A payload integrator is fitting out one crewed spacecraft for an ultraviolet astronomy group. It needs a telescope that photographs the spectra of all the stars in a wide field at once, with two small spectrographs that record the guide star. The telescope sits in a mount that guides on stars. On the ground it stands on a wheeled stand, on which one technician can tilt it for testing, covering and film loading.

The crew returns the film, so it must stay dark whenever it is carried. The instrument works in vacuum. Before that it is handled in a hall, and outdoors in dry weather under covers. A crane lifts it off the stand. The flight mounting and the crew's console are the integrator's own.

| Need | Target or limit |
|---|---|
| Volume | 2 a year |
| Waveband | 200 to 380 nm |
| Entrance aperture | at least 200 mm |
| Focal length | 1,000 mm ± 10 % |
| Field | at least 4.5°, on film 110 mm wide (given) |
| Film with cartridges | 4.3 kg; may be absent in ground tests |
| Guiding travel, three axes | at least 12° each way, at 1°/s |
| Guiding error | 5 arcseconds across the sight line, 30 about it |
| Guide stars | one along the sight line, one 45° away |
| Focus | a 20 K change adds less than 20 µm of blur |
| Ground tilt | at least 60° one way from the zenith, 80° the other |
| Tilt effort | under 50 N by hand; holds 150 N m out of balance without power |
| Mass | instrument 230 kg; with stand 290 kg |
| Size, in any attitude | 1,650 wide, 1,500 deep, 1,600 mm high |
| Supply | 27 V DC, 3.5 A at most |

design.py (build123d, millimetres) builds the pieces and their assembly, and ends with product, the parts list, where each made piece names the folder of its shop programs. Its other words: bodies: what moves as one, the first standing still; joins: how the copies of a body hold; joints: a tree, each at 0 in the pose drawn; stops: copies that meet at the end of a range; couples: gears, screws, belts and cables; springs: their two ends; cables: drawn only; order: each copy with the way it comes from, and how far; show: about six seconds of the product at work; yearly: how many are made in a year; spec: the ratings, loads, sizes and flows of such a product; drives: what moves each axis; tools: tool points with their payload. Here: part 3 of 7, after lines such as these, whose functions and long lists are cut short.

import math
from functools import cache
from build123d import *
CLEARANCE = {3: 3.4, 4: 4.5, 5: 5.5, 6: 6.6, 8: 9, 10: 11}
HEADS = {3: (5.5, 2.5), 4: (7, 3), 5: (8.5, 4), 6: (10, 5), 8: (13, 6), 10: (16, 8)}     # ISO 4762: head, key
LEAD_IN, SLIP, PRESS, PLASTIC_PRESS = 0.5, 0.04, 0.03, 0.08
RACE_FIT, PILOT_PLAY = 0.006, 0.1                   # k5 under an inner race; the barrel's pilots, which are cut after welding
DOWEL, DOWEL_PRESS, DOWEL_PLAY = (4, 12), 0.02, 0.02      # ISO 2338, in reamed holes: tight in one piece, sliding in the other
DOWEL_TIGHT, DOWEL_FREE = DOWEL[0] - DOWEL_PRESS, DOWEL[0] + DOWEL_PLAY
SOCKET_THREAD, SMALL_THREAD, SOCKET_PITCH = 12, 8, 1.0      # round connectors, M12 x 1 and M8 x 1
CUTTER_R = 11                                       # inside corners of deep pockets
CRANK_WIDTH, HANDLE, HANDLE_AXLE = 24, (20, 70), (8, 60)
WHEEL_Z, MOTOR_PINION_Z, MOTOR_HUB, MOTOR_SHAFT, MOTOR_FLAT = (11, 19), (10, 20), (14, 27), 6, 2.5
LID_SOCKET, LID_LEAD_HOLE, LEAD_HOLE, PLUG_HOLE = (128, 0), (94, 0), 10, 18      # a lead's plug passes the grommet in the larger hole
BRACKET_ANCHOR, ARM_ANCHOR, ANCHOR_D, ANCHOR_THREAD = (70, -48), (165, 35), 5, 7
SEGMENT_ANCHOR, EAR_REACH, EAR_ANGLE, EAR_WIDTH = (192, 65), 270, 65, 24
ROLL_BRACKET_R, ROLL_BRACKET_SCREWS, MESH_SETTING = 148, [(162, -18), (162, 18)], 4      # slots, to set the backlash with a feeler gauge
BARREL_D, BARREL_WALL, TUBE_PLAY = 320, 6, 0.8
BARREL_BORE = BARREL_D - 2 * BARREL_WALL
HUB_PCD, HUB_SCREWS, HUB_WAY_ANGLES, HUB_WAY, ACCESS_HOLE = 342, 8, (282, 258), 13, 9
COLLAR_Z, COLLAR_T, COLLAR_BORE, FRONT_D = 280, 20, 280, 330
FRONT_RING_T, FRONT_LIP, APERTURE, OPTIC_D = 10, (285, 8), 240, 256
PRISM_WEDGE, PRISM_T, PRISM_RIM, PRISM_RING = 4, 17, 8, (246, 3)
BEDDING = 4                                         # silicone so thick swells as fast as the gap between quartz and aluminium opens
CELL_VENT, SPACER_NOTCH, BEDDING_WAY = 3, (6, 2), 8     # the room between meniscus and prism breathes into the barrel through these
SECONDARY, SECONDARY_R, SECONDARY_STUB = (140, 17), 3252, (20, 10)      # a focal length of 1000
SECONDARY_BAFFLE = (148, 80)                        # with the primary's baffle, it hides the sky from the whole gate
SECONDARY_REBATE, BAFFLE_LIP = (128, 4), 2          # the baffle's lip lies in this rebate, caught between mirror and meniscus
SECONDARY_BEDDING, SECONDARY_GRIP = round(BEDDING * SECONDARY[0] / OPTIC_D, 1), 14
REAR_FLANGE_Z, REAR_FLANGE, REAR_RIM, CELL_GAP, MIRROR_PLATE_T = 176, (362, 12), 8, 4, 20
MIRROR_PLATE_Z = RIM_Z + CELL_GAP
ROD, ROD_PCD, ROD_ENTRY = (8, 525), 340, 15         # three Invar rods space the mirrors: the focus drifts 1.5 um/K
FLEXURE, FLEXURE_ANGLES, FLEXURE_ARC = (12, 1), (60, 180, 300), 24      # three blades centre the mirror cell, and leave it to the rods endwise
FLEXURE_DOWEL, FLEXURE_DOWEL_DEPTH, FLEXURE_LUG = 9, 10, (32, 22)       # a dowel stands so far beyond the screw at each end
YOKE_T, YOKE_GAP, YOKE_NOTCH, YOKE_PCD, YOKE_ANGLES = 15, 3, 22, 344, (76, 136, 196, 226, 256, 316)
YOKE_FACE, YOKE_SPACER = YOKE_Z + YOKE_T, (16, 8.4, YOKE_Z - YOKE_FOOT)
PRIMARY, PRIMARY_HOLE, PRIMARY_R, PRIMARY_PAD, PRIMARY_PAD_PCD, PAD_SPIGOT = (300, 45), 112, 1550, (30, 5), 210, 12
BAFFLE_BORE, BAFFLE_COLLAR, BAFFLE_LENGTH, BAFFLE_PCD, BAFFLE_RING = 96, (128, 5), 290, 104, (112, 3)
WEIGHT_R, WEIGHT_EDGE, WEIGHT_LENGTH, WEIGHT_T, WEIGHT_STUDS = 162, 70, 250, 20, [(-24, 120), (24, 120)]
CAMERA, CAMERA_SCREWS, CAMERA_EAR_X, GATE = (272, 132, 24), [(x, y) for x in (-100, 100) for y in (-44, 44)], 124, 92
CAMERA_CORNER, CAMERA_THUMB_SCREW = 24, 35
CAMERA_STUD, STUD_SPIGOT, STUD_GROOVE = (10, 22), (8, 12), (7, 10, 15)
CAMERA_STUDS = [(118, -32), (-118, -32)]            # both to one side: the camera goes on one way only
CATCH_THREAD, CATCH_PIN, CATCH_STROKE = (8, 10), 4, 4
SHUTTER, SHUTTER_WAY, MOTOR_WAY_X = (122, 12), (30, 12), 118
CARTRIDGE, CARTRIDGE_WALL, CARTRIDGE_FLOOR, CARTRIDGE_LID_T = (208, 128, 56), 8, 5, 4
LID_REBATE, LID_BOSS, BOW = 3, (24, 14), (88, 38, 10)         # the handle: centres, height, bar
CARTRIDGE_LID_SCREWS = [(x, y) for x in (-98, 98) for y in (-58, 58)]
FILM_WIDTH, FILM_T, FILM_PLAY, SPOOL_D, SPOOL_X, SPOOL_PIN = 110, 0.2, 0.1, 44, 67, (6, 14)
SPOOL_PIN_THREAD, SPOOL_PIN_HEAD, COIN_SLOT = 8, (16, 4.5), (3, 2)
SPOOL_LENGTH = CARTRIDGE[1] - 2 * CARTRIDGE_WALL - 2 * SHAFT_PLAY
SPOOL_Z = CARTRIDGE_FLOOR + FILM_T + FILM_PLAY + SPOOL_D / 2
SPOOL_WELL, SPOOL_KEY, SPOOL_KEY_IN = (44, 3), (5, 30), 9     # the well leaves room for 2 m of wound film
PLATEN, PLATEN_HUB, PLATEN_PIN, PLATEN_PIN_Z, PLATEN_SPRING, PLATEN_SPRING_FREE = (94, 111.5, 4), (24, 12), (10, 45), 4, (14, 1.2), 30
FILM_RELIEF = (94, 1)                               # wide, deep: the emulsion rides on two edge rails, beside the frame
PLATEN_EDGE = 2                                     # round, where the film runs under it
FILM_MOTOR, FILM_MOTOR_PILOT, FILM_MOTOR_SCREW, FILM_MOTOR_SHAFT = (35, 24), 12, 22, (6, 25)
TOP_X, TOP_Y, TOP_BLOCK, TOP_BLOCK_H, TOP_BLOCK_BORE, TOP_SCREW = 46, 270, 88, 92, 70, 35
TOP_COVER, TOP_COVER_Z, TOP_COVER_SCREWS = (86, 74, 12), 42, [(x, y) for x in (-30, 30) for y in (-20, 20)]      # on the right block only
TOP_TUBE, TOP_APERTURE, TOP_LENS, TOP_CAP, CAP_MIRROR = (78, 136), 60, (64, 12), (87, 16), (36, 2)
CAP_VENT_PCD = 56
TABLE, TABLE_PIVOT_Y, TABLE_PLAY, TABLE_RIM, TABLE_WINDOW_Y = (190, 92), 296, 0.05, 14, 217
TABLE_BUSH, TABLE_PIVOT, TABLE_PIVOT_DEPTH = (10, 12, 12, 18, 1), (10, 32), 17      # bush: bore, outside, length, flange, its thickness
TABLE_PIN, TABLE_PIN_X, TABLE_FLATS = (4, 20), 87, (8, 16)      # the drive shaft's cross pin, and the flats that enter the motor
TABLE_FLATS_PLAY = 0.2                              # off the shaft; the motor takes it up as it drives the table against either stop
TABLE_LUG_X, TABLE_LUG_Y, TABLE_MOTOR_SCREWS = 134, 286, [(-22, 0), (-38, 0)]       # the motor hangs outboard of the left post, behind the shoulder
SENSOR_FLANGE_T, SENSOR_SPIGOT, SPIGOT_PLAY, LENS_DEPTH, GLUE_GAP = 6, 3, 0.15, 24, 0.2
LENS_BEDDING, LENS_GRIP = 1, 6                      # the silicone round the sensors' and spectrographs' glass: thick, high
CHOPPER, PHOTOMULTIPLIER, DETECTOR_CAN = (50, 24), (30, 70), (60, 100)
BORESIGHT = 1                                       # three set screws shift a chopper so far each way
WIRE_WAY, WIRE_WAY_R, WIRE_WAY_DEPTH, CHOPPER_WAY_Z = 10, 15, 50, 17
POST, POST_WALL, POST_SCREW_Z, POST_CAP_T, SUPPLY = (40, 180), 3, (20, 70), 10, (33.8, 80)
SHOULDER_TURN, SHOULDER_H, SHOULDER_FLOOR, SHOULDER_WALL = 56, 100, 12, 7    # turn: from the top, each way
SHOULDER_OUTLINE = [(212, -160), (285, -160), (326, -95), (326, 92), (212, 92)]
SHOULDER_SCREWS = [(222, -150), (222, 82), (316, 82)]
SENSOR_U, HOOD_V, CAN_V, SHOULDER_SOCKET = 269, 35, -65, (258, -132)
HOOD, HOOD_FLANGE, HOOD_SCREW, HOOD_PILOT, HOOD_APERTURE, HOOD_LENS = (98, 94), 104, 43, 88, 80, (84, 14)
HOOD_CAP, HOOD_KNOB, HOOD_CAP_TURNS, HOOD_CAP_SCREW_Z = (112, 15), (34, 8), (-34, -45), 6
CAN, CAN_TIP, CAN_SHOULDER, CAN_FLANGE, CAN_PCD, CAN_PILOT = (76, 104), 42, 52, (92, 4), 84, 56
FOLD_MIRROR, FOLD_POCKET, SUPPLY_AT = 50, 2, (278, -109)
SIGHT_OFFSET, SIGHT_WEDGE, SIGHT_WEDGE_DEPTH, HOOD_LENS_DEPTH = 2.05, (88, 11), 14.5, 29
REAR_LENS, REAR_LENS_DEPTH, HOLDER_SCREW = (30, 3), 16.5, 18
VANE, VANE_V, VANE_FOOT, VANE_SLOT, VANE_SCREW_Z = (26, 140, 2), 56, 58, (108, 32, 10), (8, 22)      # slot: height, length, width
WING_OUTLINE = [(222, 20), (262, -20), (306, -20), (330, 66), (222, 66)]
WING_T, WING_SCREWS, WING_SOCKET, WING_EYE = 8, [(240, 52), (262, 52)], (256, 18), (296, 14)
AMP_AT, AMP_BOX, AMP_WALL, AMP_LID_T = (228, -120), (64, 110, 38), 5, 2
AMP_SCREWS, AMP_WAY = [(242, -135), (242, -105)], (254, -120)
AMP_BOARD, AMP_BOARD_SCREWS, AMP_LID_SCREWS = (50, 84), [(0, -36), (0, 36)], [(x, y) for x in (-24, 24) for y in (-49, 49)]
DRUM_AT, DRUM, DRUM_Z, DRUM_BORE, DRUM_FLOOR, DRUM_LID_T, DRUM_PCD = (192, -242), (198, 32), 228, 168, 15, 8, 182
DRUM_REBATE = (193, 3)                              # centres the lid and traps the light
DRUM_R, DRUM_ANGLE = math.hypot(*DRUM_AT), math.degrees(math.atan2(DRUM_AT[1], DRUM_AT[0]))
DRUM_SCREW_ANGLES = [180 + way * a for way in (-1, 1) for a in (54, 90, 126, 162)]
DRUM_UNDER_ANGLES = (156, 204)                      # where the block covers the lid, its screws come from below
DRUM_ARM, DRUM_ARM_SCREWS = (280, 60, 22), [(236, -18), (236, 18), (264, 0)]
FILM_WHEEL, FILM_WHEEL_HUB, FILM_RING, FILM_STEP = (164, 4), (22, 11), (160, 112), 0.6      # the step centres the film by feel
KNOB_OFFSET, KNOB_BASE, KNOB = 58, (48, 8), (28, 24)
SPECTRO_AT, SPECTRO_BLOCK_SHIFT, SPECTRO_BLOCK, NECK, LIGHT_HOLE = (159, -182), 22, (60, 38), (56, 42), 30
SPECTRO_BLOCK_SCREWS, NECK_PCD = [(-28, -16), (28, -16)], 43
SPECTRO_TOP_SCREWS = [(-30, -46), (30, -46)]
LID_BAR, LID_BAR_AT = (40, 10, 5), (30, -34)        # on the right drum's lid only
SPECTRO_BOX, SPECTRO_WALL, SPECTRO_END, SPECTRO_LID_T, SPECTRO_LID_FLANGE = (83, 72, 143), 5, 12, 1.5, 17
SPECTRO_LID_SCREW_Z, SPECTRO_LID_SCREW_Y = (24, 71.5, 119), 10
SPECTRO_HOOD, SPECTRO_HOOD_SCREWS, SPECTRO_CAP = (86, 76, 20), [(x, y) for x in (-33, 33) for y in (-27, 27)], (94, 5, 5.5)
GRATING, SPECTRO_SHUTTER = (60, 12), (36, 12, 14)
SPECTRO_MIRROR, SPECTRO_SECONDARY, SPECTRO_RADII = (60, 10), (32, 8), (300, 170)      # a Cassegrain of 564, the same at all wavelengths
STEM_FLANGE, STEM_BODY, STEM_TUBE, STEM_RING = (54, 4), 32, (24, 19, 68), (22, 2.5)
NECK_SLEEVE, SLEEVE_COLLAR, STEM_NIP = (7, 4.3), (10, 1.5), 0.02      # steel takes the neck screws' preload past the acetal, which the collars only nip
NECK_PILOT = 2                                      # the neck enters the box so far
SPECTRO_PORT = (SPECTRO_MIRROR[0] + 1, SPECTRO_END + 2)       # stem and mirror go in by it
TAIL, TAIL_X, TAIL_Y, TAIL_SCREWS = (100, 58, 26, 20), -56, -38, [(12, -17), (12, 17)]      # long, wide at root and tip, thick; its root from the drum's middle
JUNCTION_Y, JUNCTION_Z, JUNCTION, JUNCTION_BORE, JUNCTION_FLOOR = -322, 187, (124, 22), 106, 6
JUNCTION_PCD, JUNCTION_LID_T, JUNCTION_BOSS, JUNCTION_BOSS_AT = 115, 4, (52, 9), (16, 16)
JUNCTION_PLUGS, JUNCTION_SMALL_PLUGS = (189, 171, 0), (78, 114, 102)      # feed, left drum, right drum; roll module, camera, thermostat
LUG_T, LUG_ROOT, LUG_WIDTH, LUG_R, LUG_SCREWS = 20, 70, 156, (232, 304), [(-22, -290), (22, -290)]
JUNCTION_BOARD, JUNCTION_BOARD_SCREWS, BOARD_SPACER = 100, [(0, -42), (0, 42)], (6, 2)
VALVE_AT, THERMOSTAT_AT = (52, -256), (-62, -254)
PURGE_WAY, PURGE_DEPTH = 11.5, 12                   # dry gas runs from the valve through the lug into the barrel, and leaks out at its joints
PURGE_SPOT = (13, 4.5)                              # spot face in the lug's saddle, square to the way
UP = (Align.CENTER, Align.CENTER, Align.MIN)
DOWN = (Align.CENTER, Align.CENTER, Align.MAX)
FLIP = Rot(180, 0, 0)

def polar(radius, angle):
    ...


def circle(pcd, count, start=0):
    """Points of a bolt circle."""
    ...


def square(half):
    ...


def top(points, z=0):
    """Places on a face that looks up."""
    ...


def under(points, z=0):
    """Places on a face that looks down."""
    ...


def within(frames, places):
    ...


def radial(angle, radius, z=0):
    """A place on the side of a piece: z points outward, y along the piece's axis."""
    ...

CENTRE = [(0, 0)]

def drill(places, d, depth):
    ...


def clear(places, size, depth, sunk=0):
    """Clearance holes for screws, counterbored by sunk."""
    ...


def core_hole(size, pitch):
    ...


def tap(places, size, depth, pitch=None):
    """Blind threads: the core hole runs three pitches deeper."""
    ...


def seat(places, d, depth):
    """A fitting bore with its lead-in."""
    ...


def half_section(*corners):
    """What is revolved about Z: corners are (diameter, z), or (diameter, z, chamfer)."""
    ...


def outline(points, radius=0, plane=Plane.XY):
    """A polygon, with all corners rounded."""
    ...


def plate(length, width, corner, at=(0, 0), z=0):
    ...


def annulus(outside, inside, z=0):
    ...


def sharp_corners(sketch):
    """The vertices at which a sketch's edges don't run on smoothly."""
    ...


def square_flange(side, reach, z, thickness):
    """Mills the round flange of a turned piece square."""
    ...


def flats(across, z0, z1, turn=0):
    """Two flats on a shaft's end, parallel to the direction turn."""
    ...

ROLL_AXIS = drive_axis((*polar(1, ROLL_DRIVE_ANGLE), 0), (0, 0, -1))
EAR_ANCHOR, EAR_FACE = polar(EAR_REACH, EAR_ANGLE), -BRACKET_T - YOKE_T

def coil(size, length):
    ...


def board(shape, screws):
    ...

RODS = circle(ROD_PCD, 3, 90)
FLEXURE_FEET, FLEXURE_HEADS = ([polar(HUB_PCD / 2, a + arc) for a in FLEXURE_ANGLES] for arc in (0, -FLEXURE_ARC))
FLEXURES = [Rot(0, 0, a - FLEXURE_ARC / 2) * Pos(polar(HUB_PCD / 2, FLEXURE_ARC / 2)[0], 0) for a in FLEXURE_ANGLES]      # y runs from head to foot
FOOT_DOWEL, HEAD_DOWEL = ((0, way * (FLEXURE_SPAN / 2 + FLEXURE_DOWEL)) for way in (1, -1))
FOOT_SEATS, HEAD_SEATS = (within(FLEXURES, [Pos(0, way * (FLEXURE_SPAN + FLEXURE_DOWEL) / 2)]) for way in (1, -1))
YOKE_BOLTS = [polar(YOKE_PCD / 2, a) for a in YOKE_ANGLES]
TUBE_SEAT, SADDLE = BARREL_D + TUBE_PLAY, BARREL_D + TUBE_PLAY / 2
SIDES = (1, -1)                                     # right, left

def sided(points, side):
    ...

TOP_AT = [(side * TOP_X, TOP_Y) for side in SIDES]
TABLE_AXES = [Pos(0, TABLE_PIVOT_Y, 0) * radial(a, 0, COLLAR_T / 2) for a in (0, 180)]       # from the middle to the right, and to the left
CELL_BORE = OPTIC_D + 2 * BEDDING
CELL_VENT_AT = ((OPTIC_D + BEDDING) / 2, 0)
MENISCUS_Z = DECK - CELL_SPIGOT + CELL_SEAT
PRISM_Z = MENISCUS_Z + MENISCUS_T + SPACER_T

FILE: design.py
BAFFLE_SEAT, BAFFLE_THROAT = SECONDARY[0] + 2 * SECONDARY_BEDDING, SECONDARY_REBATE[0] + 2 * SECONDARY_BEDDING
BAFFLE_LIP_Z = [(SECONDARY_REBATE[1] + way * BAFFLE_LIP) / 2 for way in (-1, 1)]


@cache
def make_secondary_baffle():
    """z runs from the mirror's back. It floats in silicone, and touches no glass."""
    (mouth, length), (low, high), outside = SECONDARY_BAFFLE, BAFFLE_LIP_Z, BAFFLE_SEAT + 5
    with BuildPart() as part:
        revolve(half_section((BAFFLE_THROAT, low), (outside, low), (outside, SECONDARY_GRIP), (mouth + 4, length), (mouth, length),
                             (BAFFLE_SEAT, SECONDARY_GRIP), (BAFFLE_SEAT, high), (BAFFLE_THROAT, high)), Axis.Z)
    return part.part


PRIMARY_BACK = MIRROR_PLATE_Z - PRIMARY_PAD[1]
PRIMARY_LAND = PRIMARY[1] - ((PRIMARY[0] / 2) ** 2 - (BAFFLE_COLLAR[0] / 2 + 1) ** 2) / (2 * PRIMARY_R)     # thickness at the hole
BAFFLE_GRIP = PRIMARY_PAD[1] + PRIMARY_LAND + 0.8 * BAFFLE_RING[1]
BAFFLE_BOLTS, PRIMARY_PADS = circle(BAFFLE_PCD, 4, 45), circle(PRIMARY_PAD_PCD, 3, 90)
WEIGHT_BOLTS = WEIGHT_STUDS + [(x, -y) for x, y in WEIGHT_STUDS]
CAMERA_EARS = [(-CAMERA_EAR_X, 0), (CAMERA_EAR_X, 0)]
REAR = Rot(0, 180, 0)                               # looks back from the meeting point: z is the depth behind it


@cache
def make_primary_baffle():
    """Centres the primary by its hole, and presses it on three pads through a rubber ring."""
    (collar, thick), grip, hole = BAFFLE_COLLAR, round(BAFFLE_GRIP, 1), PRIMARY_HOLE - 0.4
    with BuildPart() as part:
        revolve(half_section((BAFFLE_BORE, 0), (hole, 0, LEAD_IN), (hole, grip), (collar, grip), (collar, grip + thick), (BAFFLE_BORE + 6, grip + thick),
                             (BAFFLE_BORE + 6, BAFFLE_LENGTH), (BAFFLE_BORE, BAFFLE_LENGTH)), Axis.Z)
        tap(under(BAFFLE_BOLTS), 4, 10)
    return part.part


@cache
def make_mirror_pad():
    d, high = PRIMARY_PAD
    with BuildPart() as part:
        revolve(half_section((0, -8), (PAD_SPIGOT + PLASTIC_PRESS, -8, LEAD_IN), (PAD_SPIGOT + PLASTIC_PRESS, 0), (d, 0), (d, high, LEAD_IN), (0, high)), Axis.Z)
    return part.part


FLEXURE_BOSS = CELL_GAP - FLEXURE[1]


@cache
def make_mirror_plate():
    """Carries only mirror, baffle and camera; z runs backward. The nuts on the three rods tilt it to collimate, and shift it to focus."""
    t = MIRROR_PLATE_T
    with BuildPart() as part:
        with BuildSketch() as face:
            Circle(REAR_FLANGE[0] / 2)
            Circle(GATE / 2, mode=Mode.SUBTRACT)
            for angle, at in zip(YOKE_ANGLES, YOKE_BOLTS):      # the yoke's spacers pass without touching
                SlotCenterPoint(polar(REAR_FLANGE[0] / 2, angle), at, YOKE_SPACER[0] + YOKE_GAP, mode=Mode.SUBTRACT)
            fillet(sharp_corners(face), 2)
        extrude(amount=t)
        with BuildSketch(), Locations(*HEAD_SEATS):
            SlotCenterToCenter(FLEXURE_DOWEL, FLEXURE[0], rotation=90)
        extrude(amount=-FLEXURE_BOSS)
        with BuildSketch(), Locations(*FOOT_SEATS):
            SlotCenterToCenter(FLEXURE_DOWEL, HEADS[5][0] + 2.5, rotation=90)
        extrude(amount=t, mode=Mode.SUBTRACT)
        clear(top(RODS, t), ROD[0], t)
        tap(under(FLEXURE_HEADS, -FLEXURE_BOSS), 5, 13)
        drill(within(FLEXURES, top([HEAD_DOWEL], t)), DOWEL_TIGHT, t + FLEXURE_BOSS)
        clear(top(BAFFLE_BOLTS, t), 4, t)
        seat(under(PRIMARY_PADS), PAD_SPIGOT, 10)
        tap(top(CAMERA_EARS, t), 5, 13)
        seat(top(CAMERA_STUDS, t), STUD_SPIGOT[0], t)
    return part.part


@cache
def make_rear_yoke():
    """Bolted to the barrel past the mirror cell, it carries the trim weights, the roll drive, and on its ear the roll spring. The camera's plug and catch lie in its mouth."""
    (length, width, _), roll_seat = CAMERA, REAR.inverse() * ROLL_AXIS
    with BuildPart() as part:
        with BuildSketch() as face:
            Circle(REAR_FLANGE[0] / 2)
            with Locations(roll_seat * Rot(0, 0, EAR_ANGLE) * Pos(EAR_REACH / 2, 0)):
                SlotCenterToCenter(EAR_REACH, EAR_WIDTH)
            add(plate(2 * length + 2 * YOKE_GAP, width + 2 * YOKE_GAP, CAMERA_CORNER + YOKE_GAP, (length / 2, 0)), mode=Mode.SUBTRACT)
            with Locations((length / 2, 0)):
                Rectangle(length, REAR_FLANGE[0], align=(Align.MIN, Align.CENTER), mode=Mode.SUBTRACT)
            for x, y in RODS:                       # room for a socket on the collimating nuts
                SlotCenterPoint((1.1 * x, 1.1 * y), (x, y), YOKE_NOTCH, mode=Mode.SUBTRACT)
            fillet(sharp_corners(face), 3)
        extrude(amount=YOKE_T)
        clear(under(YOKE_BOLTS), 8, YOKE_T)
        drill(under(WEIGHT_BOLTS), 10, YOKE_T)
        drill(within([roll_seat], under(ROLL_BRACKET_SCREWS)), 6, YOKE_T)
        drill(within([roll_seat], under([EAR_ANCHOR])), ANCHOR_D, YOKE_T)
    return part.part


@cache
def make_trim_weight():
    with BuildPart() as part:
        with BuildSketch() as face:
            Circle(WEIGHT_R)
            with Locations((0, WEIGHT_EDGE)):
                Rectangle(WEIGHT_LENGTH, WEIGHT_R, align=(Align.CENTER, Align.MIN), mode=Mode.INTERSECT)
            with Locations((SPOOL_X, WEIGHT_EDGE)):
                Rectangle(2 * FILM_MOTOR_SCREW + 14, 2 * FILM_MOTOR[1], mode=Mode.SUBTRACT)
            with Locations(RODS[0]):
                Circle(2 * ROD[0], mode=Mode.SUBTRACT)
            fillet(sharp_corners(face), 4)
        extrude(amount=WEIGHT_T)
        drill(under(WEIGHT_STUDS), CLEARANCE[10], WEIGHT_T)
    return part.part


# ---------------------------------------------------------------- film camera; z runs backward
# Body, shutter and cartridge come off as one, and the shutter, which is shut without power, keeps the film dark.
SPOOL_FACES = [Pos(x, way * CARTRIDGE[1] / 2, SPOOL_Z) * Rot(-90 * way, 0, 0) for x in (SPOOL_X, -SPOOL_X) for way in (1, -1)]     # the first carries the motor
SHUTTER_WAY_FACE = Pos(0, SHUTTER_WAY[0], 0) * radial(0, CAMERA[0] / 2, SHUTTER_WAY[1])
MOTOR_WAY_FACE = Pos(MOTOR_WAY_X, SHUTTER_WAY[0], CAMERA[2])
CATCH_FACE = Pos(0, CAMERA_STUDS[0][1], 0) * radial(0, CAMERA[0] / 2, sum(STUD_GROOVE[1:]) / 2)
CATCH_DEPTH = CAMERA[0] / 2 - CAMERA_STUDS[0][0]
BOW_SCREWS = circle(BOW[0], 2)
FILM_MOTOR_SCREWS = [(-FILM_MOTOR_SCREW, 0), (FILM_MOTOR_SCREW, 0)]
SHUTTER_SEAT = CAMERA[2] - 6
SHUTTER_FACES = [radial(a, CAMERA[1] / 2, SHUTTER_SEAT - SHUTTER[1] / 2) for a in (90, 270)]


@cache
def make_camera_stud():
    """Guides the camera on; its cone lifts the catch, which drops into the groove."""
    (d, length), (spigot, deep), (neck, low, high) = CAMERA_STUD, STUD_SPIGOT, STUD_GROOVE
    run = d - SPIGOT_PLAY
    with BuildPart() as part:
        revolve(half_section((0, -deep), (spigot + PRESS, -deep, LEAD_IN), (spigot + PRESS, 0), (run, 0), (run, low), (neck, low), (neck, high), (run, high),
                             (run, high + 2), (neck - 1, length), (0, length)), Axis.Z)
    return part.part


@cache
def make_camera_body():
    length, width, high = CAMERA
    with BuildPart() as part:
        extrude(plate(length, width, CAMERA_CORNER), high)
        seat(under(CENTRE), SHUTTER[0] + 0.2, SHUTTER_SEAT)
        drill(SHUTTER_FACES, 4, 8)
        drill(under(CENTRE), GATE, high)
        clear(under(CAMERA_SCREWS), 4, high, high / 2)
        clear(under(CAMERA_EARS), 5, high)
        drill(under(CAMERA_STUDS), CAMERA_STUD[0], high)
        drill([CATCH_FACE], CATCH_THREAD[0], CATCH_THREAD[1] + 1)
        drill([CATCH_FACE], core_hole(CATCH_THREAD[0], SOCKET_PITCH), CATCH_DEPTH)
        drill([SHUTTER_WAY_FACE], SMALL_THREAD, 9)
        drill([SHUTTER_WAY_FACE], core_hole(SMALL_THREAD, SOCKET_PITCH), (length - GATE) / 2 - 3)
        drill([MOTOR_WAY_FACE], LEAD_HOLE, high - SHUTTER_WAY[1] + 5)
    return part.part


@cache
def make_cartridge():
    length, width, high = CARTRIDGE
    with BuildPart() as part:
        extrude(plate(length, width, 6), high)
        extrude(plate(length - 2 * CARTRIDGE_WALL, width - 2 * CARTRIDGE_WALL, 7, z=CARTRIDGE_FLOOR), high, mode=Mode.SUBTRACT)
        for way in (-1, 1):
            extrude(plate(SPOOL_WELL[0], width - 2 * CARTRIDGE_WALL, 7, (way * (length / 2 - CARTRIDGE_WALL - SPOOL_WELL[0] / 2), 0), CARTRIDGE_FLOOR), -SPOOL_WELL[1], mode=Mode.SUBTRACT)
        extrude(plate(2 * SPOOL_X, FILM_RELIEF[0], 7, z=CARTRIDGE_FLOOR), -FILM_RELIEF[1], mode=Mode.SUBTRACT)
        drill(under(CENTRE), GATE - 4, CARTRIDGE_FLOOR)
        tap(under(CAMERA_SCREWS), 4, 10)
        tap(top(CARTRIDGE_LID_SCREWS, high), 3, 8)
        drill(SPOOL_FACES[:1], FILM_MOTOR_PILOT, CARTRIDGE_WALL)
        drill(SPOOL_FACES[1:], SPOOL_PIN_THREAD, CARTRIDGE_WALL)
        tap(within(SPOOL_FACES[:1], top(FILM_MOTOR_SCREWS)), 3, 5)
    return part.part


@cache
def make_cartridge_lid():
    """Its rebate traps the light, and the platen's pin runs in a blind boss."""
    length, width = (size - 2 * CARTRIDGE_WALL - 2 * SPIGOT_PLAY for size in CARTRIDGE[:2])
    with BuildPart() as part:
        extrude(plate(*CARTRIDGE[:2], 6), CARTRIDGE_LID_T)
        extrude(plate(length, width, 7), -LID_REBATE)
        Cylinder(LID_BOSS[0] / 2, LID_BOSS[1], align=DOWN)
        drill(under(CENTRE, -LID_BOSS[1]), PLATEN_PIN[0] + 0.2, LID_BOSS[1])
        clear(under(CARTRIDGE_LID_SCREWS), 3, CARTRIDGE_LID_T)
        clear(under(BOW_SCREWS, -LID_REBATE), 5, LID_REBATE + CARTRIDGE_LID_T)
    return part.part


SPOOL_KEY_AXIS = Pos(MOTOR_FLAT + (SPOOL_KEY[0] + SLIP) / 2, 0, SPOOL_LENGTH / 2 - SPOOL_KEY_IN) * Rot(90, 0, 0)


@cache
def make_spool():
    """A cross pin lies along the flat of the motor's shaft. The spools lift out once the motor and the spool pins are unscrewed from outside."""
    half = SPOOL_LENGTH / 2
    with BuildPart() as part:
        revolve(half_section((0, -half), (SPOOL_D, -half, 1.5), (SPOOL_D, half, 1.5), (0, half)), Axis.Z)
        seat(top(CENTRE, half) + under(CENTRE, -half), SPOOL_PIN[0], 19)
        drill([SPOOL_KEY_AXIS * Pos(0, 0, SPOOL_D / 2)], SPOOL_KEY[0] - PRESS, SPOOL_D)
    return part.part


@cache
def make_spool_pin():
    """Its head and its thread keep the light out."""
    (d, length), (head, high), thread, run = SPOOL_PIN, SPOOL_PIN_HEAD, SPOOL_PIN_THREAD, SPOOL_PIN[0] - 0.1
    with BuildPart() as part:
        revolve(half_section((0, -length), (run, -length, LEAD_IN), (run, -CARTRIDGE_WALL), (thread, -CARTRIDGE_WALL), (thread, -2), (d, -2), (d, 0),
                             (head, 0), (head, high, LEAD_IN), (0, high)), Axis.Z)
        with Locations((0, 0, high)):
            Box(head, *COIN_SLOT, align=DOWN, mode=Mode.SUBTRACT)
    return part.part


PLATEN_Z = CARTRIDGE_FLOOR + FILM_T
PLATEN_SPRING_LENGTH = CARTRIDGE[2] - LID_BOSS[1] - PLATEN_Z - PLATEN_HUB[1]

@cache
def make_platen():
    """Lies on the film's back, and presses its margins on the edge rails, which brakes it; the cartridge's walls keep it from turning."""
    (length, width, thick), (hub, high) = PLATEN, PLATEN_HUB
    with BuildPart() as part:
        extrude(plate(length, width, 6), thick)
        fillet(part.edges().group_by(Axis.Z)[0], PLATEN_EDGE)
        Cylinder(hub / 2, high, align=UP)
        seat(top(CENTRE, high), PLATEN_PIN[0] - PRESS, high - PLATEN_PIN_Z)
    return part.part


@cache
def make_platen_spring():
    return coil(PLATEN_SPRING, PLATEN_SPRING_LENGTH)


# ---------------------------------------------------------------- star sensors
POST_FACES = [radial(0, TOP_BLOCK / 2, z) for z in POST_SCREW_Z]
TOP_COVER_FACE = radial(270, TOP_BLOCK / 2, TOP_COVER_Z)
POST_SOCKET = radial(0, POST[0] / 2, sum(POST_SCREW_Z) / 2)


@cache
def make_sensor_table():
    """Carries both top sensors in the collar's window; it turns on two pins in bushes, and the motor's worm holds it against either stop."""
    with BuildPart() as part:
        extrude(plate(*TABLE, 6, (0, TOP_Y)), COLLAR_T)
        seat(under(TOP_AT), TOP_BLOCK_BORE, COLLAR_T)
        clear(within(top(TOP_AT), under(square(TOP_SCREW))), 5, COLLAR_T)
        seat(within(TABLE_AXES, top(CENTRE, TABLE[0] / 2)), TABLE_PIVOT[0] - DOWEL_PRESS, TABLE_PIVOT_DEPTH)
        drill(under([(-TABLE_PIN_X, TABLE_PIVOT_Y)]), DOWEL_TIGHT, COLLAR_T)
    return part.part


TABLE_SHAFT_X = TABLE[0] / 2 - TABLE_PIVOT_DEPTH
TABLE_SHAFT_LENGTH = TABLE_LUG_X - TABLE_SHAFT_X + TABLE_FLATS[1]


@cache
def table_shaft_blank():
    d = TABLE_PIVOT[0]
    with BuildPart() as part:
        revolve(half_section((0, 0), (d, 0, LEAD_IN), (d, TABLE_SHAFT_LENGTH, LEAD_IN), (0, TABLE_SHAFT_LENGTH)), Axis.Z)
        drill([radial(90, d / 2, TABLE_PIN_X - TABLE_SHAFT_X)], DOWEL_FREE, d)
    return part.part


@cache
def make_table_shaft():
    """The table's left pivot: pressed in and cross-pinned, with two flats for the motor's hollow output."""
    with BuildPart() as part:
        add(table_shaft_blank())
        flats(TABLE_FLATS[0] + SLIP - TABLE_FLATS_PLAY, TABLE_SHAFT_LENGTH - TABLE_FLATS[1], TABLE_SHAFT_LENGTH)
    return part.part


@cache
def make_top_block():
    with BuildPart() as part:
        extrude(plate(TOP_BLOCK, TOP_BLOCK, 4), TOP_BLOCK_H)
        seat(top(CENTRE, TOP_BLOCK_H) + under(CENTRE), TOP_BLOCK_BORE, TOP_BLOCK_H / 2)
        tap(top(square(TOP_SCREW), TOP_BLOCK_H), 4, 10)
        tap(under(square(TOP_SCREW)), 5, 12)
        drill(POST_FACES, 4, TOP_BLOCK / 2)
        tap(within([TOP_COVER_FACE], top(TOP_COVER_SCREWS)), 3, 8)
    return part.part


@cache
def make_top_cover():
    length, width, thick = TOP_COVER
    with BuildPart() as part:
        extrude(plate(length, width, 3), thick)
        extrude(plate(length - 38, width - 10, 8), thick - 3, mode=Mode.SUBTRACT)
        clear(top(TOP_COVER_SCREWS, thick), 3, thick, thick / 2)
    return part.part


def lens_seat(glass):
    return glass[0] + 2 * LENS_BEDDING


def sensor_tube(size, flange, screw, pilot, aperture, lens, depth):
    """A hood on a square flange, with a spigot behind and the objective's seat at that depth in its mouth."""
    (d, length), bore, t = size, lens_seat(lens), SENSOR_FLANGE_T
    with BuildPart() as part:
        revolve(half_section((aperture, -SENSOR_SPIGOT), (pilot - SPIGOT_PLAY, -SENSOR_SPIGOT, LEAD_IN), (pilot - SPIGOT_PLAY, 0), (1.4 * flange, 0), (1.4 * flange, t), (d, t),
                             (d, length, LEAD_IN), (bore, length, LEAD_IN), (bore, length - depth), (aperture, length - depth)), Axis.Z)
        square_flange((flange, flange), flange, 0, t)
        clear(top(square(screw), t), 4, t)
    return part.part


@cache
def make_top_tube():
    return sensor_tube(TOP_TUBE, TOP_BLOCK, TOP_SCREW, TOP_BLOCK_BORE, TOP_APERTURE, TOP_LENS, LENS_DEPTH)


@cache
def make_hood():
    """The sight wedge lies before the objective; it is turned on a collimator to match the prisms, and bedded."""
    with BuildPart() as part:
        add(sensor_tube(HOOD, HOOD_FLANGE, HOOD_SCREW, HOOD_PILOT, HOOD_APERTURE, HOOD_LENS, HOOD_LENS_DEPTH))
        seat(top(CENTRE, HOOD[1]), lens_seat(SIGHT_WEDGE), SIGHT_WEDGE_DEPTH)
    return part.part


CAP_ROOF, CAP_PLAY = 4, 0.2
TOP_CAP_FACE = radial(90, TOP_CAP[0] / 2, 6)        # a set screw holds the cap
CAP_VENTS = circle(CAP_VENT_PCD, 2, -10)            # two more shut the holes through which the tube is purged


@cache
def make_top_cap():
    (d, high), bore, mirror = TOP_CAP, TOP_TUBE[0] + CAP_PLAY, CAP_MIRROR[0] + GLUE_GAP
    with BuildPart() as part:
        revolve(half_section((bore, 0, LEAD_IN), (d, 0, LEAD_IN), (d, high, 1.5), (mirror, high), (mirror, high - 1), (0, high - 1),
                             (0, high - CAP_ROOF), (bore, high - CAP_ROOF)), Axis.Z)
        drill([TOP_CAP_FACE], 3, 10)
        drill(top(CAP_VENTS, high), 3, CAP_ROOF)
    return part.part


HOOD_CAP_FACES = [radial(a, HOOD_CAP[0] / 2, HOOD_CAP_SCREW_Z) for a in (0, 180)]


@cache
def make_hood_cap():
    (d, high), (knob, tall), bore = HOOD_CAP, HOOD_KNOB, HOOD[0] + CAP_PLAY
    with BuildPart() as part:
        revolve(half_section((bore, 0, LEAD_IN), (d, 0, LEAD_IN), (d, high, 2), (knob, high), (knob, high + tall, 2), (0, high + tall), (0, high - CAP_ROOF), (bore, high - CAP_ROOF)), Axis.Z)
        drill(HOOD_CAP_FACES, 4, 10)
    return part.part


def detector_room(z, mouth):
    """Corners of the stepped bore for the photomultiplier and the chopper, which ends at z, from its floor to its mouth."""
    chopper, tube = CHOPPER[0] + 2 * BORESIGHT, PHOTOMULTIPLIER[0] + GLUE_GAP
    step, floor = z + CHOPPER[1], z + CHOPPER[1] + PHOTOMULTIPLIER[1]
    return [(tube, floor), (tube, step), (chopper, step), (chopper, mouth, LEAD_IN)]


DETECTOR_FLOOR = CHOPPER[1] + PHOTOMULTIPLIER[1]
DETECTOR_SPIGOT = COLLAR_T + SENSOR_SPIGOT          # through the table into the top block, so that lens and chopper share an axis


def boresight_faces(d, z=0):
    return [radial(a, d / 2, z + CHOPPER_WAY_Z) for a in (60, 180, 300)]


@cache
def make_detector_can():
    """Behind the collar, under each top sensor."""
    (d, length), t, pilot = DETECTOR_CAN, SENSOR_FLANGE_T, TOP_BLOCK_BORE - SPIGOT_PLAY
    with BuildPart() as part:
        revolve(half_section((pilot, -DETECTOR_SPIGOT, LEAD_IN), (pilot, 0), (1.4 * TOP_BLOCK, 0), (1.4 * TOP_BLOCK, t), (d, t), (d, CHOPPER[1] + 6), (d - 18, CHOPPER[1] + 15),
                             (d - 18, length, 2), (LEAD_HOLE, length), (LEAD_HOLE, DETECTOR_FLOOR), *detector_room(0, -DETECTOR_SPIGOT)), Axis.Z)
        drill(boresight_faces(d), 3, (d - CHOPPER[0]) / 2)
        square_flange((TOP_BLOCK, TOP_BLOCK), TOP_BLOCK, 0, t)
        clear(top(square(TOP_SCREW), t), 5, t)
        drill([radial(0, d / 2, CHOPPER_WAY_Z)], WIRE_WAY, (d - CHOPPER[0]) / 2 + 2)
    return part.part


CAN_BOLTS = circle(CAN_PCD, 3, 0)


@cache
def make_tapered_can():
    (d, length), (flange, t) = CAN, CAN_FLANGE
    with BuildPart() as part:
        revolve(half_section((CAN_PILOT - SLIP, -SENSOR_SPIGOT, LEAD_IN), (CAN_PILOT - SLIP, 0), (flange, 0), (flange, t), (d, t), (d, CAN_SHOULDER), (CAN_TIP, length, 2),
                             (0, length), (0, DETECTOR_FLOOR - SENSOR_SPIGOT), *detector_room(-SENSOR_SPIGOT, -SENSOR_SPIGOT)), Axis.Z)
        drill(boresight_faces(d, -SENSOR_SPIGOT), 3, (d - CHOPPER[0]) / 2)
        clear(top(CAN_BOLTS, t), 3, t)
        with Locations(*under([(WIRE_WAY_R, 0)], CHOPPER[1] - SENSOR_SPIGOT)):
            Cylinder(WIRE_WAY / 2, WIRE_WAY_DEPTH, align=DOWN, mode=Mode.SUBTRACT)
            with Locations((0, 0, -WIRE_WAY_DEPTH)):
                Cone(0, WIRE_WAY / 2, 0.3 * WIRE_WAY, align=DOWN, mode=Mode.SUBTRACT)
    return part.part


@cache
def make_side_post():
    """Holds a top sensor's high-voltage supply."""
    side, length = POST
    with BuildPart() as part:
        extrude(plate(side, side, POST_WALL + 1), length)
        extrude(plate(side - 2 * POST_WALL, side - 2 * POST_WALL, 1), length, mode=Mode.SUBTRACT)
        clear([radial(180, side / 2, z) for z in POST_SCREW_Z], 4, POST_WALL)
        drill([radial(0, side / 2, z) for z in POST_SCREW_Z], ACCESS_HOLE, POST_WALL)
        drill([POST_SOCKET], SMALL_THREAD, POST_WALL)
    return part.part


@cache
def make_post_cap():
    plug = POST[0] - 2 * POST_WALL - GLUE_GAP
    with BuildPart() as part:
        extrude(plate(POST[0] + 4, POST[0] + 4, 5), POST_CAP_T)
        extrude(plate(plug, plug, 3), -6)
    return part.part


FOLD_HEIGHT, HOLDER_LENGTH = FOLD_MIRROR / 2 + 3, HOOD_V - CAN_V - FOLD_MIRROR


@cache
def make_lens_holder():
    """Holds the rear lens in the collar's groove, and both fold mirrors butt on it; z runs against the light, and y is up."""
    with BuildPart() as part:
        extrude(plate(FOLD_MIRROR, 2 * FOLD_HEIGHT, LEAD_IN), HOLDER_LENGTH / 2, both=True)
        seat(top(CENTRE, HOLDER_LENGTH / 2), lens_seat(REAR_LENS), REAR_LENS_DEPTH)
        drill(top(CENTRE, HOLDER_LENGTH / 2), REAR_LENS[0] - 4, HOLDER_LENGTH)
        tap([Pos(x, 0, 0) * radial(270, FOLD_HEIGHT) for x in (-HOLDER_SCREW, HOLDER_SCREW)], 4, 9)
    return part.part


VANE_FACE = Pos(0, -VANE_V, 0) * radial(180, -SHOULDER_OUTLINE[0][0], VANE_FOOT)
VANE_SCREWS = [(0, z) for z in VANE_SCREW_Z]


@cache
def make_sight_vane():
    wide, long, thick = VANE
    with BuildPart() as part:
        with BuildSketch():
            RectangleRounded(wide, long, 8, align=(Align.CENTER, Align.MIN))
            with Locations((0, VANE_SLOT[0])):
                SlotOverall(*VANE_SLOT[1:], rotation=90, mode=Mode.SUBTRACT)
        extrude(amount=thick)
        clear(under(VANE_SCREWS), 3, thick)
    return part.part


WING_FACE_V = SHOULDER_OUTLINE[0][1]


def wing_face(side):
    """On the lower end of a shoulder: x runs outward and y along the sight line, and the wing lies between z = 0 and side * WING_T."""
    return Pos(0, side * WING_FACE_V, 0) * Plane.XZ.location


def on_wing(points, side, z=0):
    return within([wing_face(side)], top(points, z) if side > 0 else under(points, -z))


def shoulder(side):
    """The folded sensor's housing, open toward the collar; x runs outward. These two guide yaw and pitch."""
    high, floor = SHOULDER_H, SHOULDER_FLOOR
    hood, can, socket = sided([(SENSOR_U, HOOD_V), (SENSOR_U, CAN_V), SHOULDER_SOCKET], side)
    with BuildPart() as part:
        extrude(outline(sided(SHOULDER_OUTLINE, side)[::side], 10), high, dir=(0, 0, 1))
        with BuildSketch() as room:
            add(outline(sided(SHOULDER_OUTLINE, side)[::side]))
            offset(amount=-SHOULDER_WALL, kind=Kind.INTERSECTION)
            fillet(room.vertices(), 30)
        extrude(amount=high - floor, dir=(0, 0, 1), mode=Mode.SUBTRACT)
        seat(top([hood], high), HOOD_PILOT, floor)
        seat(top([can], high), CAN_PILOT, floor)
        tap(within(top([hood], high), top(square(HOOD_SCREW))), 4, 8)
        tap(within(top([can], high), top(CAN_BOLTS)), 3, 8)
        drill(top([socket], high), SOCKET_THREAD, floor)
        tap(under(sided(SHOULDER_SCREWS, side)), 6, 14)
        drill(on_wing(WING_SCREWS, side), 4, 2 * SHOULDER_WALL)
        drill(on_wing([WING_SOCKET], side), SOCKET_THREAD + 1, 2 * SHOULDER_WALL)
        if side < 0:
            drill(within([VANE_FACE], top(VANE_SCREWS)), 3, 2 * SHOULDER_WALL)
    return part.part


@cache
def make_right_shoulder():
    return shoulder(1)


@cache
def make_left_shoulder():
    return shoulder(-1)


@cache
def make_wing():
    with BuildPart() as part:
        extrude(outline(WING_OUTLINE, 6), WING_T, dir=(0, 0, 1))
        clear(under(WING_SCREWS), 4, WING_T)
        drill(under([WING_SOCKET]), SOCKET_THREAD, WING_T)
        drill(under([WING_EYE]), PLUG_HOLE, WING_T)
    return part.part


def amp_place(side):
    """Hangs behind the collar: z runs outward, y along the sight line."""
    return Pos(AMP_AT[0], side * AMP_AT[1], COLLAR_Z - AMP_BOX[1] / 2) * Plane.YZ.location


AMP_END = Pos(0, AMP_BOX[1] / 2, 0) * Rot(-90, 0, 0)


@cache
def make_amplifier_box():
    (width, length, high), end = AMP_BOX, 2 * AMP_WALL + 2
    with BuildPart() as part:
        extrude(plate(width, length, 4), high)
        extrude(plate(width - 2 * AMP_WALL, length - 2 * end, 6, z=AMP_WALL + 1), high, mode=Mode.SUBTRACT)
        tap(top(AMP_LID_SCREWS, high), 3, 7)
        drill(under(AMP_BOARD_SCREWS), 3, AMP_WALL + 1)
        tap(within([AMP_END], top([(v - AMP_AT[1], AMP_AT[0] - u) for u, v in AMP_SCREWS])), 4, 8)
        drill(within([AMP_END], top([(0, AMP_AT[0] - AMP_WAY[0])])), LEAD_HOLE + 3, end)
    return part.part


@cache
def make_amplifier_lid():
    with BuildPart() as part:
        extrude(plate(*AMP_BOX[:2], 4), AMP_LID_T)
        clear(under(AMP_LID_SCREWS), 3, AMP_LID_T)
    return part.part


@cache
def make_amplifier_board():
    return board(plate(*AMP_BOARD, 4), AMP_BOARD_SCREWS)


# ---------------------------------------------------------------- spectrographs
DRUM_BOLTS = [polar(DRUM_PCD / 2, a) for a in DRUM_SCREW_ANGLES]     # x runs outward from the sight line
DRUM_FEET = [(u - DRUM_R, v) for u, v in DRUM_ARM_SCREWS]
DRUM_MOTOR_BOLTS = [(y, x) for x, y in FILM_MOTOR_SCREWS]
DRUM_UNDER_BOLTS, DRUM_DOWEL = [polar(DRUM_PCD / 2, a) for a in DRUM_UNDER_ANGLES], polar(DRUM_PCD / 2, 180)
DRUM_SEAT = DRUM[1] - DRUM_REBATE[1]
LID_Z = DRUM_Z + DRUM_SEAT
BOX_Z = LID_Z + DRUM_LID_T + SPECTRO_BLOCK[1] + NECK[1]
NECK_BOLTS = circle(NECK_PCD, 3, 90)
DRUM_TURNS = (DRUM_ANGLE, 180 - DRUM_ANGLE)
TAIL_SEATS = [Rot(0, 0, -turn) * Pos(TAIL_X, side * TAIL_Y, 0) * Rot(0, 0, -90) * FLIP for turn, side in zip(DRUM_TURNS, SIDES)]     # right, left
TAIL_ROOT, TAIL_TIP = radial(180, 0, TAIL[3] / 2), radial(0, TAIL[0], TAIL[3] / 2)
SHUTTER_SOCKET = radial(90, SPECTRO_BLOCK[0] * math.cos(math.radians(30)) - SPECTRO_BLOCK_SHIFT, SPECTRO_SHUTTER[2] / 2)
FILM_WHEEL_Z, FILM_RING_T, BOX_END, GRATING_SEAT = DRUM_FLOOR + 1, 0.3, BOX_Z + SPECTRO_BOX[2], 3


def stem_height():
    """From the box's floor to the back of its mirror, when the image lies on the film."""
    (near, far), (d, thick), secondary = SPECTRO_RADII, SPECTRO_MIRROR, BOX_END + GRATING_SEAT - SPECTRO_SECONDARY[1]
    throw = secondary - (DRUM_Z + FILM_WHEEL_Z + FILM_WHEEL[1] + FILM_RING_T)
    spacing = near / 2 - 1 / (2 / far + 1 / throw)
    return round(secondary - spacing - thick + d ** 2 / (8 * near) - BOX_Z - SPECTRO_END, 2)


def stem_ring_height():
    """The ring that holds the mirror on its seat is squeezed by a tenth."""
    (d, thick), radius, (bore, cord) = SPECTRO_MIRROR, SPECTRO_RADII[0], STEM_RING
    return round(stem_height() + thick - (d ** 2 - (bore + cord) ** 2) / (8 * radius) + 0.4 * cord, 1)


@cache
def make_drum_arm():
    """Faced after welding, in one setting with the collar, so that spectrograph and sensors look the same way."""
    reach, width, thick = DRUM_ARM
    with BuildPart() as part:
        extrude(plate(reach, width, 12, (reach / 2, 0)), thick)
        drill(under(CENTRE), SADDLE, thick)
        clear(under(DRUM_ARM_SCREWS), 5, thick)
    return part.part


@cache
def make_drum():
    """With its lid and its shutter it is a light-tight cassette: the floor's threads are blind. One plug and three screws free it for the darkroom."""
    (d, high), rebate = DRUM, DRUM_REBATE[0]
    with BuildPart() as part:
        revolve(half_section((FILM_MOTOR_PILOT, 0), (d, 0, 1), (d, high), (rebate, high, LEAD_IN), (rebate, DRUM_SEAT), (DRUM_BORE, DRUM_SEAT, LEAD_IN),
                             (DRUM_BORE, DRUM_FLOOR), (FILM_MOTOR_PILOT, DRUM_FLOOR)), Axis.Z)
        tap(top(DRUM_BOLTS, DRUM_SEAT), 4, 10)
        clear(under(DRUM_UNDER_BOLTS), 4, DRUM_SEAT)
        drill(under([DRUM_DOWEL]), DOWEL_TIGHT, DRUM_SEAT)
        tap(under(DRUM_FEET), 5, 9.5)
        tap(under(DRUM_MOTOR_BOLTS), 3, 6)
        tap(within(TAIL_SEATS, top(TAIL_SCREWS)), 4, 7)
    return part.part


@cache
def make_socket_tail():
    """Under a drum: the leads of its motor and its shutter are potted into the root, and meet in the socket at the tip."""
    length, root, tip, thick = TAIL
    with BuildPart() as part:
        extrude(outline([(0, -root / 2), (length / 3, -root / 2), (length, -tip / 2), (length, tip / 2), (length / 3, root / 2), (0, root / 2)], 5), thick, dir=(0, 0, 1))
        clear(top(TAIL_SCREWS, thick), 4, thick, 5)
        drill([TAIL_TIP], SOCKET_THREAD, 10)
        drill([TAIL_TIP], core_hole(SOCKET_THREAD, SOCKET_PITCH), length / 2)
        drill([TAIL_ROOT], LEAD_HOLE, length / 2)
    return part.part


SPECTRO_OFFSET = (SPECTRO_AT[0] - DRUM_AT[0], SPECTRO_AT[1] - DRUM_AT[1])


@cache
def make_drum_lid():
    """As it lies on the right drum; the left one is turned over. Rebate and dowel bring it back to its place, with the optics on it."""
    d, t = DRUM_REBATE[0] - PILOT_PLAY, DRUM_LID_T
    with BuildPart() as part:
        revolve(half_section((0, 0), (d, 0, LEAD_IN), (d, t, LEAD_IN), (0, t)), Axis.Z)
        clear(within([Rot(0, 0, DRUM_ANGLE)], under(DRUM_BOLTS)), 4, t)
        drill(within([Rot(0, 0, DRUM_ANGLE)], under(DRUM_UNDER_BOLTS)), 4, t)
        drill(within([Rot(0, 0, DRUM_ANGLE)], under([DRUM_DOWEL])), DOWEL_FREE, t)
        drill(under([SPECTRO_OFFSET]), LIGHT_HOLE, t)
        clear(within([Pos(*SPECTRO_OFFSET)], under(SPECTRO_BLOCK_SCREWS)), 4, t)
        drill(within([Pos(*SPECTRO_OFFSET)], under(SPECTRO_TOP_SCREWS)), 4, t)
        clear(under([(KNOB_OFFSET, 0)]), 5, t)
    return part.part


FILM_WHEEL_FACE = radial(0, FILM_WHEEL_HUB[0] / 2, 7)


@cache
def make_film_wheel():
    (d, thick), (hub, high), bore, step = FILM_WHEEL, FILM_WHEEL_HUB, FILM_MOTOR_SHAFT[0], FILM_RING[1] - 2 * FILM_PLAY
    with BuildPart() as part:
        revolve(half_section((bore, 0, 0.3), (d, 0, LEAD_IN), (d, thick), (step, thick), (step, thick + FILM_STEP), (hub, thick + FILM_STEP),
                             (hub, high, LEAD_IN), (bore, high)), Axis.Z)
        drill([FILM_WHEEL_FACE], 3, hub / 2)
    return part.part


@cache
def make_lid_bar():
    """By it the right drum is told from the left in the dark."""
    with BuildPart() as part:
        extrude(plate(*LID_BAR[:2], 2), LID_BAR[2])
    return part.part


@cache
def make_drum_knob():
    (base, low), (d, high) = KNOB_BASE, KNOB
    with BuildPart() as part:
        revolve(half_section((0, 0), (base, 0), (base, low, 1), (d, low), (d, high - 6), (d - 12, high - 6), (d - 12, high, 1), (0, high)), Axis.Z)
        tap(under(CENTRE), 5, 10)
    return part.part


@cache
def make_spectrograph_block():
    """A hexagon, and on it the round neck about the light path."""
    (side, high), neck, tall = SPECTRO_BLOCK, NECK[0] - PILOT_PLAY, NECK[1] + NECK_PILOT
    with BuildPart() as part:
        with BuildSketch() as foot:
            with Locations((0, -SPECTRO_BLOCK_SHIFT)):
                RegularPolygon(side, 6)
            fillet(foot.vertices(), 4)
        extrude(amount=high)
        with Locations((0, 0, high)):
            Cylinder(neck / 2, tall, align=UP)
        chamfer(part.edges().group_by(Axis.Z)[-1], LEAD_IN)
        drill(under(CENTRE), LIGHT_HOLE, high + tall)
        seat(under(CENTRE), SPECTRO_SHUTTER[0] + GLUE_GAP, SPECTRO_SHUTTER[2])
        drill([SHUTTER_SOCKET], SMALL_THREAD, SPECTRO_BLOCK_SHIFT)
        tap(under(SPECTRO_BLOCK_SCREWS), 4, 13)
        clear(under(SPECTRO_TOP_SCREWS), 4, high)
        tap(top(NECK_BOLTS, high + tall), 4, 11)
    return part.part


SPECTRO_LID_FACES = [Pos(0, SPECTRO_LID_SCREW_Y - SPECTRO_BOX[1] / 2, 0) * radial(a, SPECTRO_BOX[0] / 2, z) for a in (0, 180) for z in SPECTRO_LID_SCREW_Z]


@cache
def make_spectrograph_box():
    """Open toward -y, where its lid lies."""
    (width, depth, length), wall, end = SPECTRO_BOX, SPECTRO_WALL, SPECTRO_END
    with BuildPart() as part:
        Box(width, depth, length, align=UP)
        chamfer(part.edges().group_by(Axis.Y)[0], SPECTRO_LID_T)
        with BuildSketch(Plane.XZ.offset(depth / 2)):
            with Locations((0, length / 2)):
                RectangleRounded(width - 2 * wall, length - 2 * end, CUTTER_R)
        extrude(amount=wall - depth, mode=Mode.SUBTRACT)
        drill(under(CENTRE), LIGHT_HOLE, end)
        drill(under(CENTRE), NECK[0], NECK_PILOT)
        clear(under([(x, y) for x, y in NECK_BOLTS]), 4, end)
        drill(top(CENTRE, length), *SPECTRO_PORT)
        tap(top(SPECTRO_HOOD_SCREWS, length), 4, 8)
        drill(SPECTRO_LID_FACES, 3, 2 * wall)
    return part.part


@cache
def make_mirror_stem():
    """Seat and baffle of a spectrograph's mirror, faced to suit the focus. Its acetal grows as much as the whole box does, so the focus stays."""
    (flange, thick), (tube, bore, length), pilot, high = STEM_FLANGE, STEM_TUBE, LIGHT_HOLE - SPIGOT_PLAY, stem_height()
    groove, below, above = STEM_RING[0], stem_ring_height() - STEM_RING[1] / 2, stem_ring_height() + STEM_RING[1] / 2
    with BuildPart() as part:
        revolve(half_section((bore, -SENSOR_SPIGOT), (pilot, -SENSOR_SPIGOT, LEAD_IN), (pilot, 0), (flange, 0, LEAD_IN), (flange, thick), (STEM_BODY, thick), (STEM_BODY, high),
                             (tube, high), (tube, below), (groove, below), (groove, above), (tube, above), (tube, length, LEAD_IN), (bore, length)), Axis.Z)
        drill(top(NECK_BOLTS, thick), NECK_SLEEVE[0] + 0.4, thick)
    return part.part


@cache
def make_spectrograph_lid():
    """A channel: it lies on z = 0, and its flanges rise."""
    t, wide, long = SPECTRO_LID_T, SPECTRO_BOX[0] + 2 * SPECTRO_LID_T, SPECTRO_BOX[2]
    with BuildPart() as part:
        with BuildSketch(Plane.XZ):
            with Locations((0, SPECTRO_LID_FLANGE)):
                RectangleRounded(wide, 2 * SPECTRO_LID_FLANGE, 2 * t)
                RectangleRounded(wide - 2 * t, 2 * (SPECTRO_LID_FLANGE - t), t, mode=Mode.SUBTRACT)
                Rectangle(wide, SPECTRO_LID_FLANGE, align=(Align.CENTER, Align.MIN), mode=Mode.SUBTRACT)
        extrude(amount=long / 2, both=True)
        clear([Pos(0, z - long / 2, 0) * radial(a, wide / 2, t + SPECTRO_LID_SCREW_Y) for a in (0, 180) for z in SPECTRO_LID_SCREW_Z], 3, t)
    return part.part


SPECTRO_CAP_FACE = radial(90, SPECTRO_HOOD[1] / 2, SPECTRO_HOOD[2] - 3)       # a set screw holds the cap
SPECTRO_PLUG = lens_seat(GRATING) - CAP_PLAY


@cache
def make_spectrograph_hood():
    width, depth, high = SPECTRO_HOOD
    with BuildPart() as part:
        extrude(plate(width, depth, 4), high)
        seat(top(CENTRE, high), lens_seat(GRATING), high - GRATING_SEAT)
        drill(top(CENTRE, high), GRATING[0] - 4, high)
        clear(top(SPECTRO_HOOD_SCREWS, high), 4, high, 5)
        drill([SPECTRO_CAP_FACE], 3, 12)
    return part.part


@cache
def make_spectrograph_cap():
    (d, high, deep), plug = SPECTRO_CAP, SPECTRO_PLUG
    with BuildPart() as part:
        revolve(half_section((0, -deep), (plug, -deep, LEAD_IN), (plug, 0), (d, 0), (d, high, 2), (0, high)), Axis.Z)
    return part.part


# ---------------------------------------------------------------- junction drum
JUNCTION_BOLTS = circle(JUNCTION_PCD, 6, 30)
JUNCTION_SOCKETS, JUNCTION_SMALL_SOCKETS = ([radial(a, JUNCTION[0] / 2, (JUNCTION[1] + JUNCTION_FLOOR) / 2) for a in angles] for angles in (JUNCTION_PLUGS, JUNCTION_SMALL_PLUGS))


PURGE_MOUTH, PURGE_PORT = (Vector(*at, LUG_T - PURGE_DEPTH) for at in ((0, -SADDLE / 2), VALVE_AT))
PURGE_FACE = Plane(PURGE_MOUTH, z_dir=PURGE_MOUTH - PURGE_PORT)


@cache
def make_junction_lug():
    near, far = LUG_R
    with BuildPart() as part:
        extrude(outline([(-LUG_ROOT / 2, -100), (-LUG_ROOT / 2, 32 - near), (-LUG_WIDTH / 2, -near), (-LUG_WIDTH / 2, -near - 36), (-LUG_ROOT / 2, -far),
                         (LUG_ROOT / 2, -far), (LUG_WIDTH / 2, -near - 36), (LUG_WIDTH / 2, -near), (LUG_ROOT / 2, 32 - near), (LUG_ROOT / 2, -100)], 6), LUG_T, dir=(0, 0, 1))
        drill(under(CENTRE), SADDLE, LUG_T)
        clear(under(LUG_SCREWS), 5, LUG_T)
        drill(under([THERMOSTAT_AT]), SOCKET_THREAD, LUG_T)
        tap(top([VALVE_AT], LUG_T), SOCKET_THREAD, 12, SOCKET_PITCH)
        drill([PURGE_FACE], PURGE_WAY, (PURGE_MOUTH - PURGE_PORT).length)
        drill([PURGE_FACE.offset(PURGE_SPOT[1])], PURGE_SPOT[0], 2 * PURGE_SPOT[1])
    return part.part


@cache
def make_junction_case():
    d, high = JUNCTION
    with BuildPart() as part:
        revolve(half_section((0, 0), (d, 0, LEAD_IN), (d, high), (JUNCTION_BORE, high), (JUNCTION_BORE, JUNCTION_FLOOR), (0, JUNCTION_FLOOR)), Axis.Z)
        tap(top(JUNCTION_BOLTS, high), 3, 7)
        drill(under([(x, y - JUNCTION_Y) for x, y in LUG_SCREWS]), 5, JUNCTION_FLOOR)
        drill(under(JUNCTION_BOARD_SCREWS), 3, JUNCTION_FLOOR)
        drill(JUNCTION_SOCKETS, SOCKET_THREAD, 12)
        drill(JUNCTION_SMALL_SOCKETS, SMALL_THREAD, 12)
    return part.part


@cache
def make_junction_lid():
    (boss, high), t = JUNCTION_BOSS, JUNCTION_LID_T
    with BuildPart() as part:
        Cylinder(JUNCTION[0] / 2, t, align=UP)
        with Locations((*JUNCTION_BOSS_AT, t)):
            Cylinder(boss / 2, high, align=UP)
        drill(under([JUNCTION_BOSS_AT]), boss - 8, high)
        clear(under(JUNCTION_BOLTS), 3, t)
    return part.part


@cache
def make_junction_board():
    with BuildSketch() as disc:
        Circle(JUNCTION_BOARD / 2)
    return board(disc.sketch, JUNCTION_BOARD_SCREWS)


# ---------------------------------------------------------------- bought parts
def turned(*corners):
    with BuildPart() as part:
        revolve(half_section(*corners), Axis.Z)
    return part.part


def ring(outside, inside, length, z=0):
    with BuildPart() as part:
        extrude(annulus(outside, inside, z), length)
    return part.part


def rod(d, length, z=0):
    return turned((0, z), (d, z, 0.3), (d, z + length, 0.3), (0, z + length))


def hexagon(across, z):
    with BuildSketch(Plane.XY.offset(z)) as sketch:
        RegularPolygon(across / 2, 6, major_radius=False)
    return sketch.sketch


@cache
def make_screw(size, length):
    """ISO 4762."""
    head, key = HEADS[size]
    with BuildPart() as part:
        revolve(half_section((0, -length), (size, -length, size / 10), (size, 0), (head, 0), (head, size, size / 10), (0, size)), Axis.Z)
        extrude(hexagon(key, size), -0.55 * size, mode=Mode.SUBTRACT)
    return part.part


@cache
def make_thumb_screw(length):
    """DIN 653, M5."""
    return turned((0, -length), (5, -length, 0.5), (5, 0), (20, 0, 0.5), (20, 4, 0.5), (0, 4))


@cache
def make_set_screw(size, length):
    """ISO 4026."""
    return rod(size, length, -length)


@cache
def make_shoulder_screw():
    """ISO 7379, M6."""
    (d, length), head = HANDLE_AXLE, HEADS[8][0]
    with BuildPart() as part:
        revolve(half_section((0, -11), (6, -11, 0.5), (6, 0), (d, 0), (d, length), (head, length), (head, length + 5.5, 0.5), (0, length + 5.5)), Axis.Z)
        extrude(hexagon(4, length + 5.5), -3.3, mode=Mode.SUBTRACT)
    return part.part


@cache
def make_stud(length):
    return rod(10, length, -length)


ROD_NUT_H = 6.8


@cache
def make_rod_nut():
    """ISO 4032, M8."""
    with BuildPart() as part:
        extrude(hexagon(13, 0), ROD_NUT_H)
        drill(under(CENTRE), ROD[0], ROD_NUT_H)
    return part.part


@cache
def make_nut():
    """ISO 7040, M10."""
    with BuildPart() as part:
        extrude(hexagon(16, 0), 8.4)
        add(turned((0, 8.4), (15, 8.4), (15, 11.4, 1), (0, 11.4)))
        drill(under(CENTRE), 10, 11.4)
    return part.part


WASHERS = {5: (15, 5.4, 1.6), 6: (22, 6.4, 1.6), 8: (24, 8.4, 4)}
LIGHT_SEAL = (BARREL_D, BARREL_BORE, 1.5 * CELL_GAP)
CORRECTOR_BED = (CELL_BORE - SLIP, OPTIC_D + SLIP, PRISM_Z + PRISM_RIM - MENISCUS_Z)


@cache
def make_ring(size):
    return ring(*size)


@cache
def make_corrector_bedding():
    """A PTFE strip, drawn out once the silicone has cured, leaves the way from the spacer's notch to the cell's vent."""
    outside, inside, high = CORRECTOR_BED
    with BuildPart() as part:
        extrude(annulus(outside, inside), high)
        with Locations(CELL_VENT_AT):
            Box(2 * BEDDING, BEDDING_WAY, high, align=UP, mode=Mode.SUBTRACT)
    return part.part
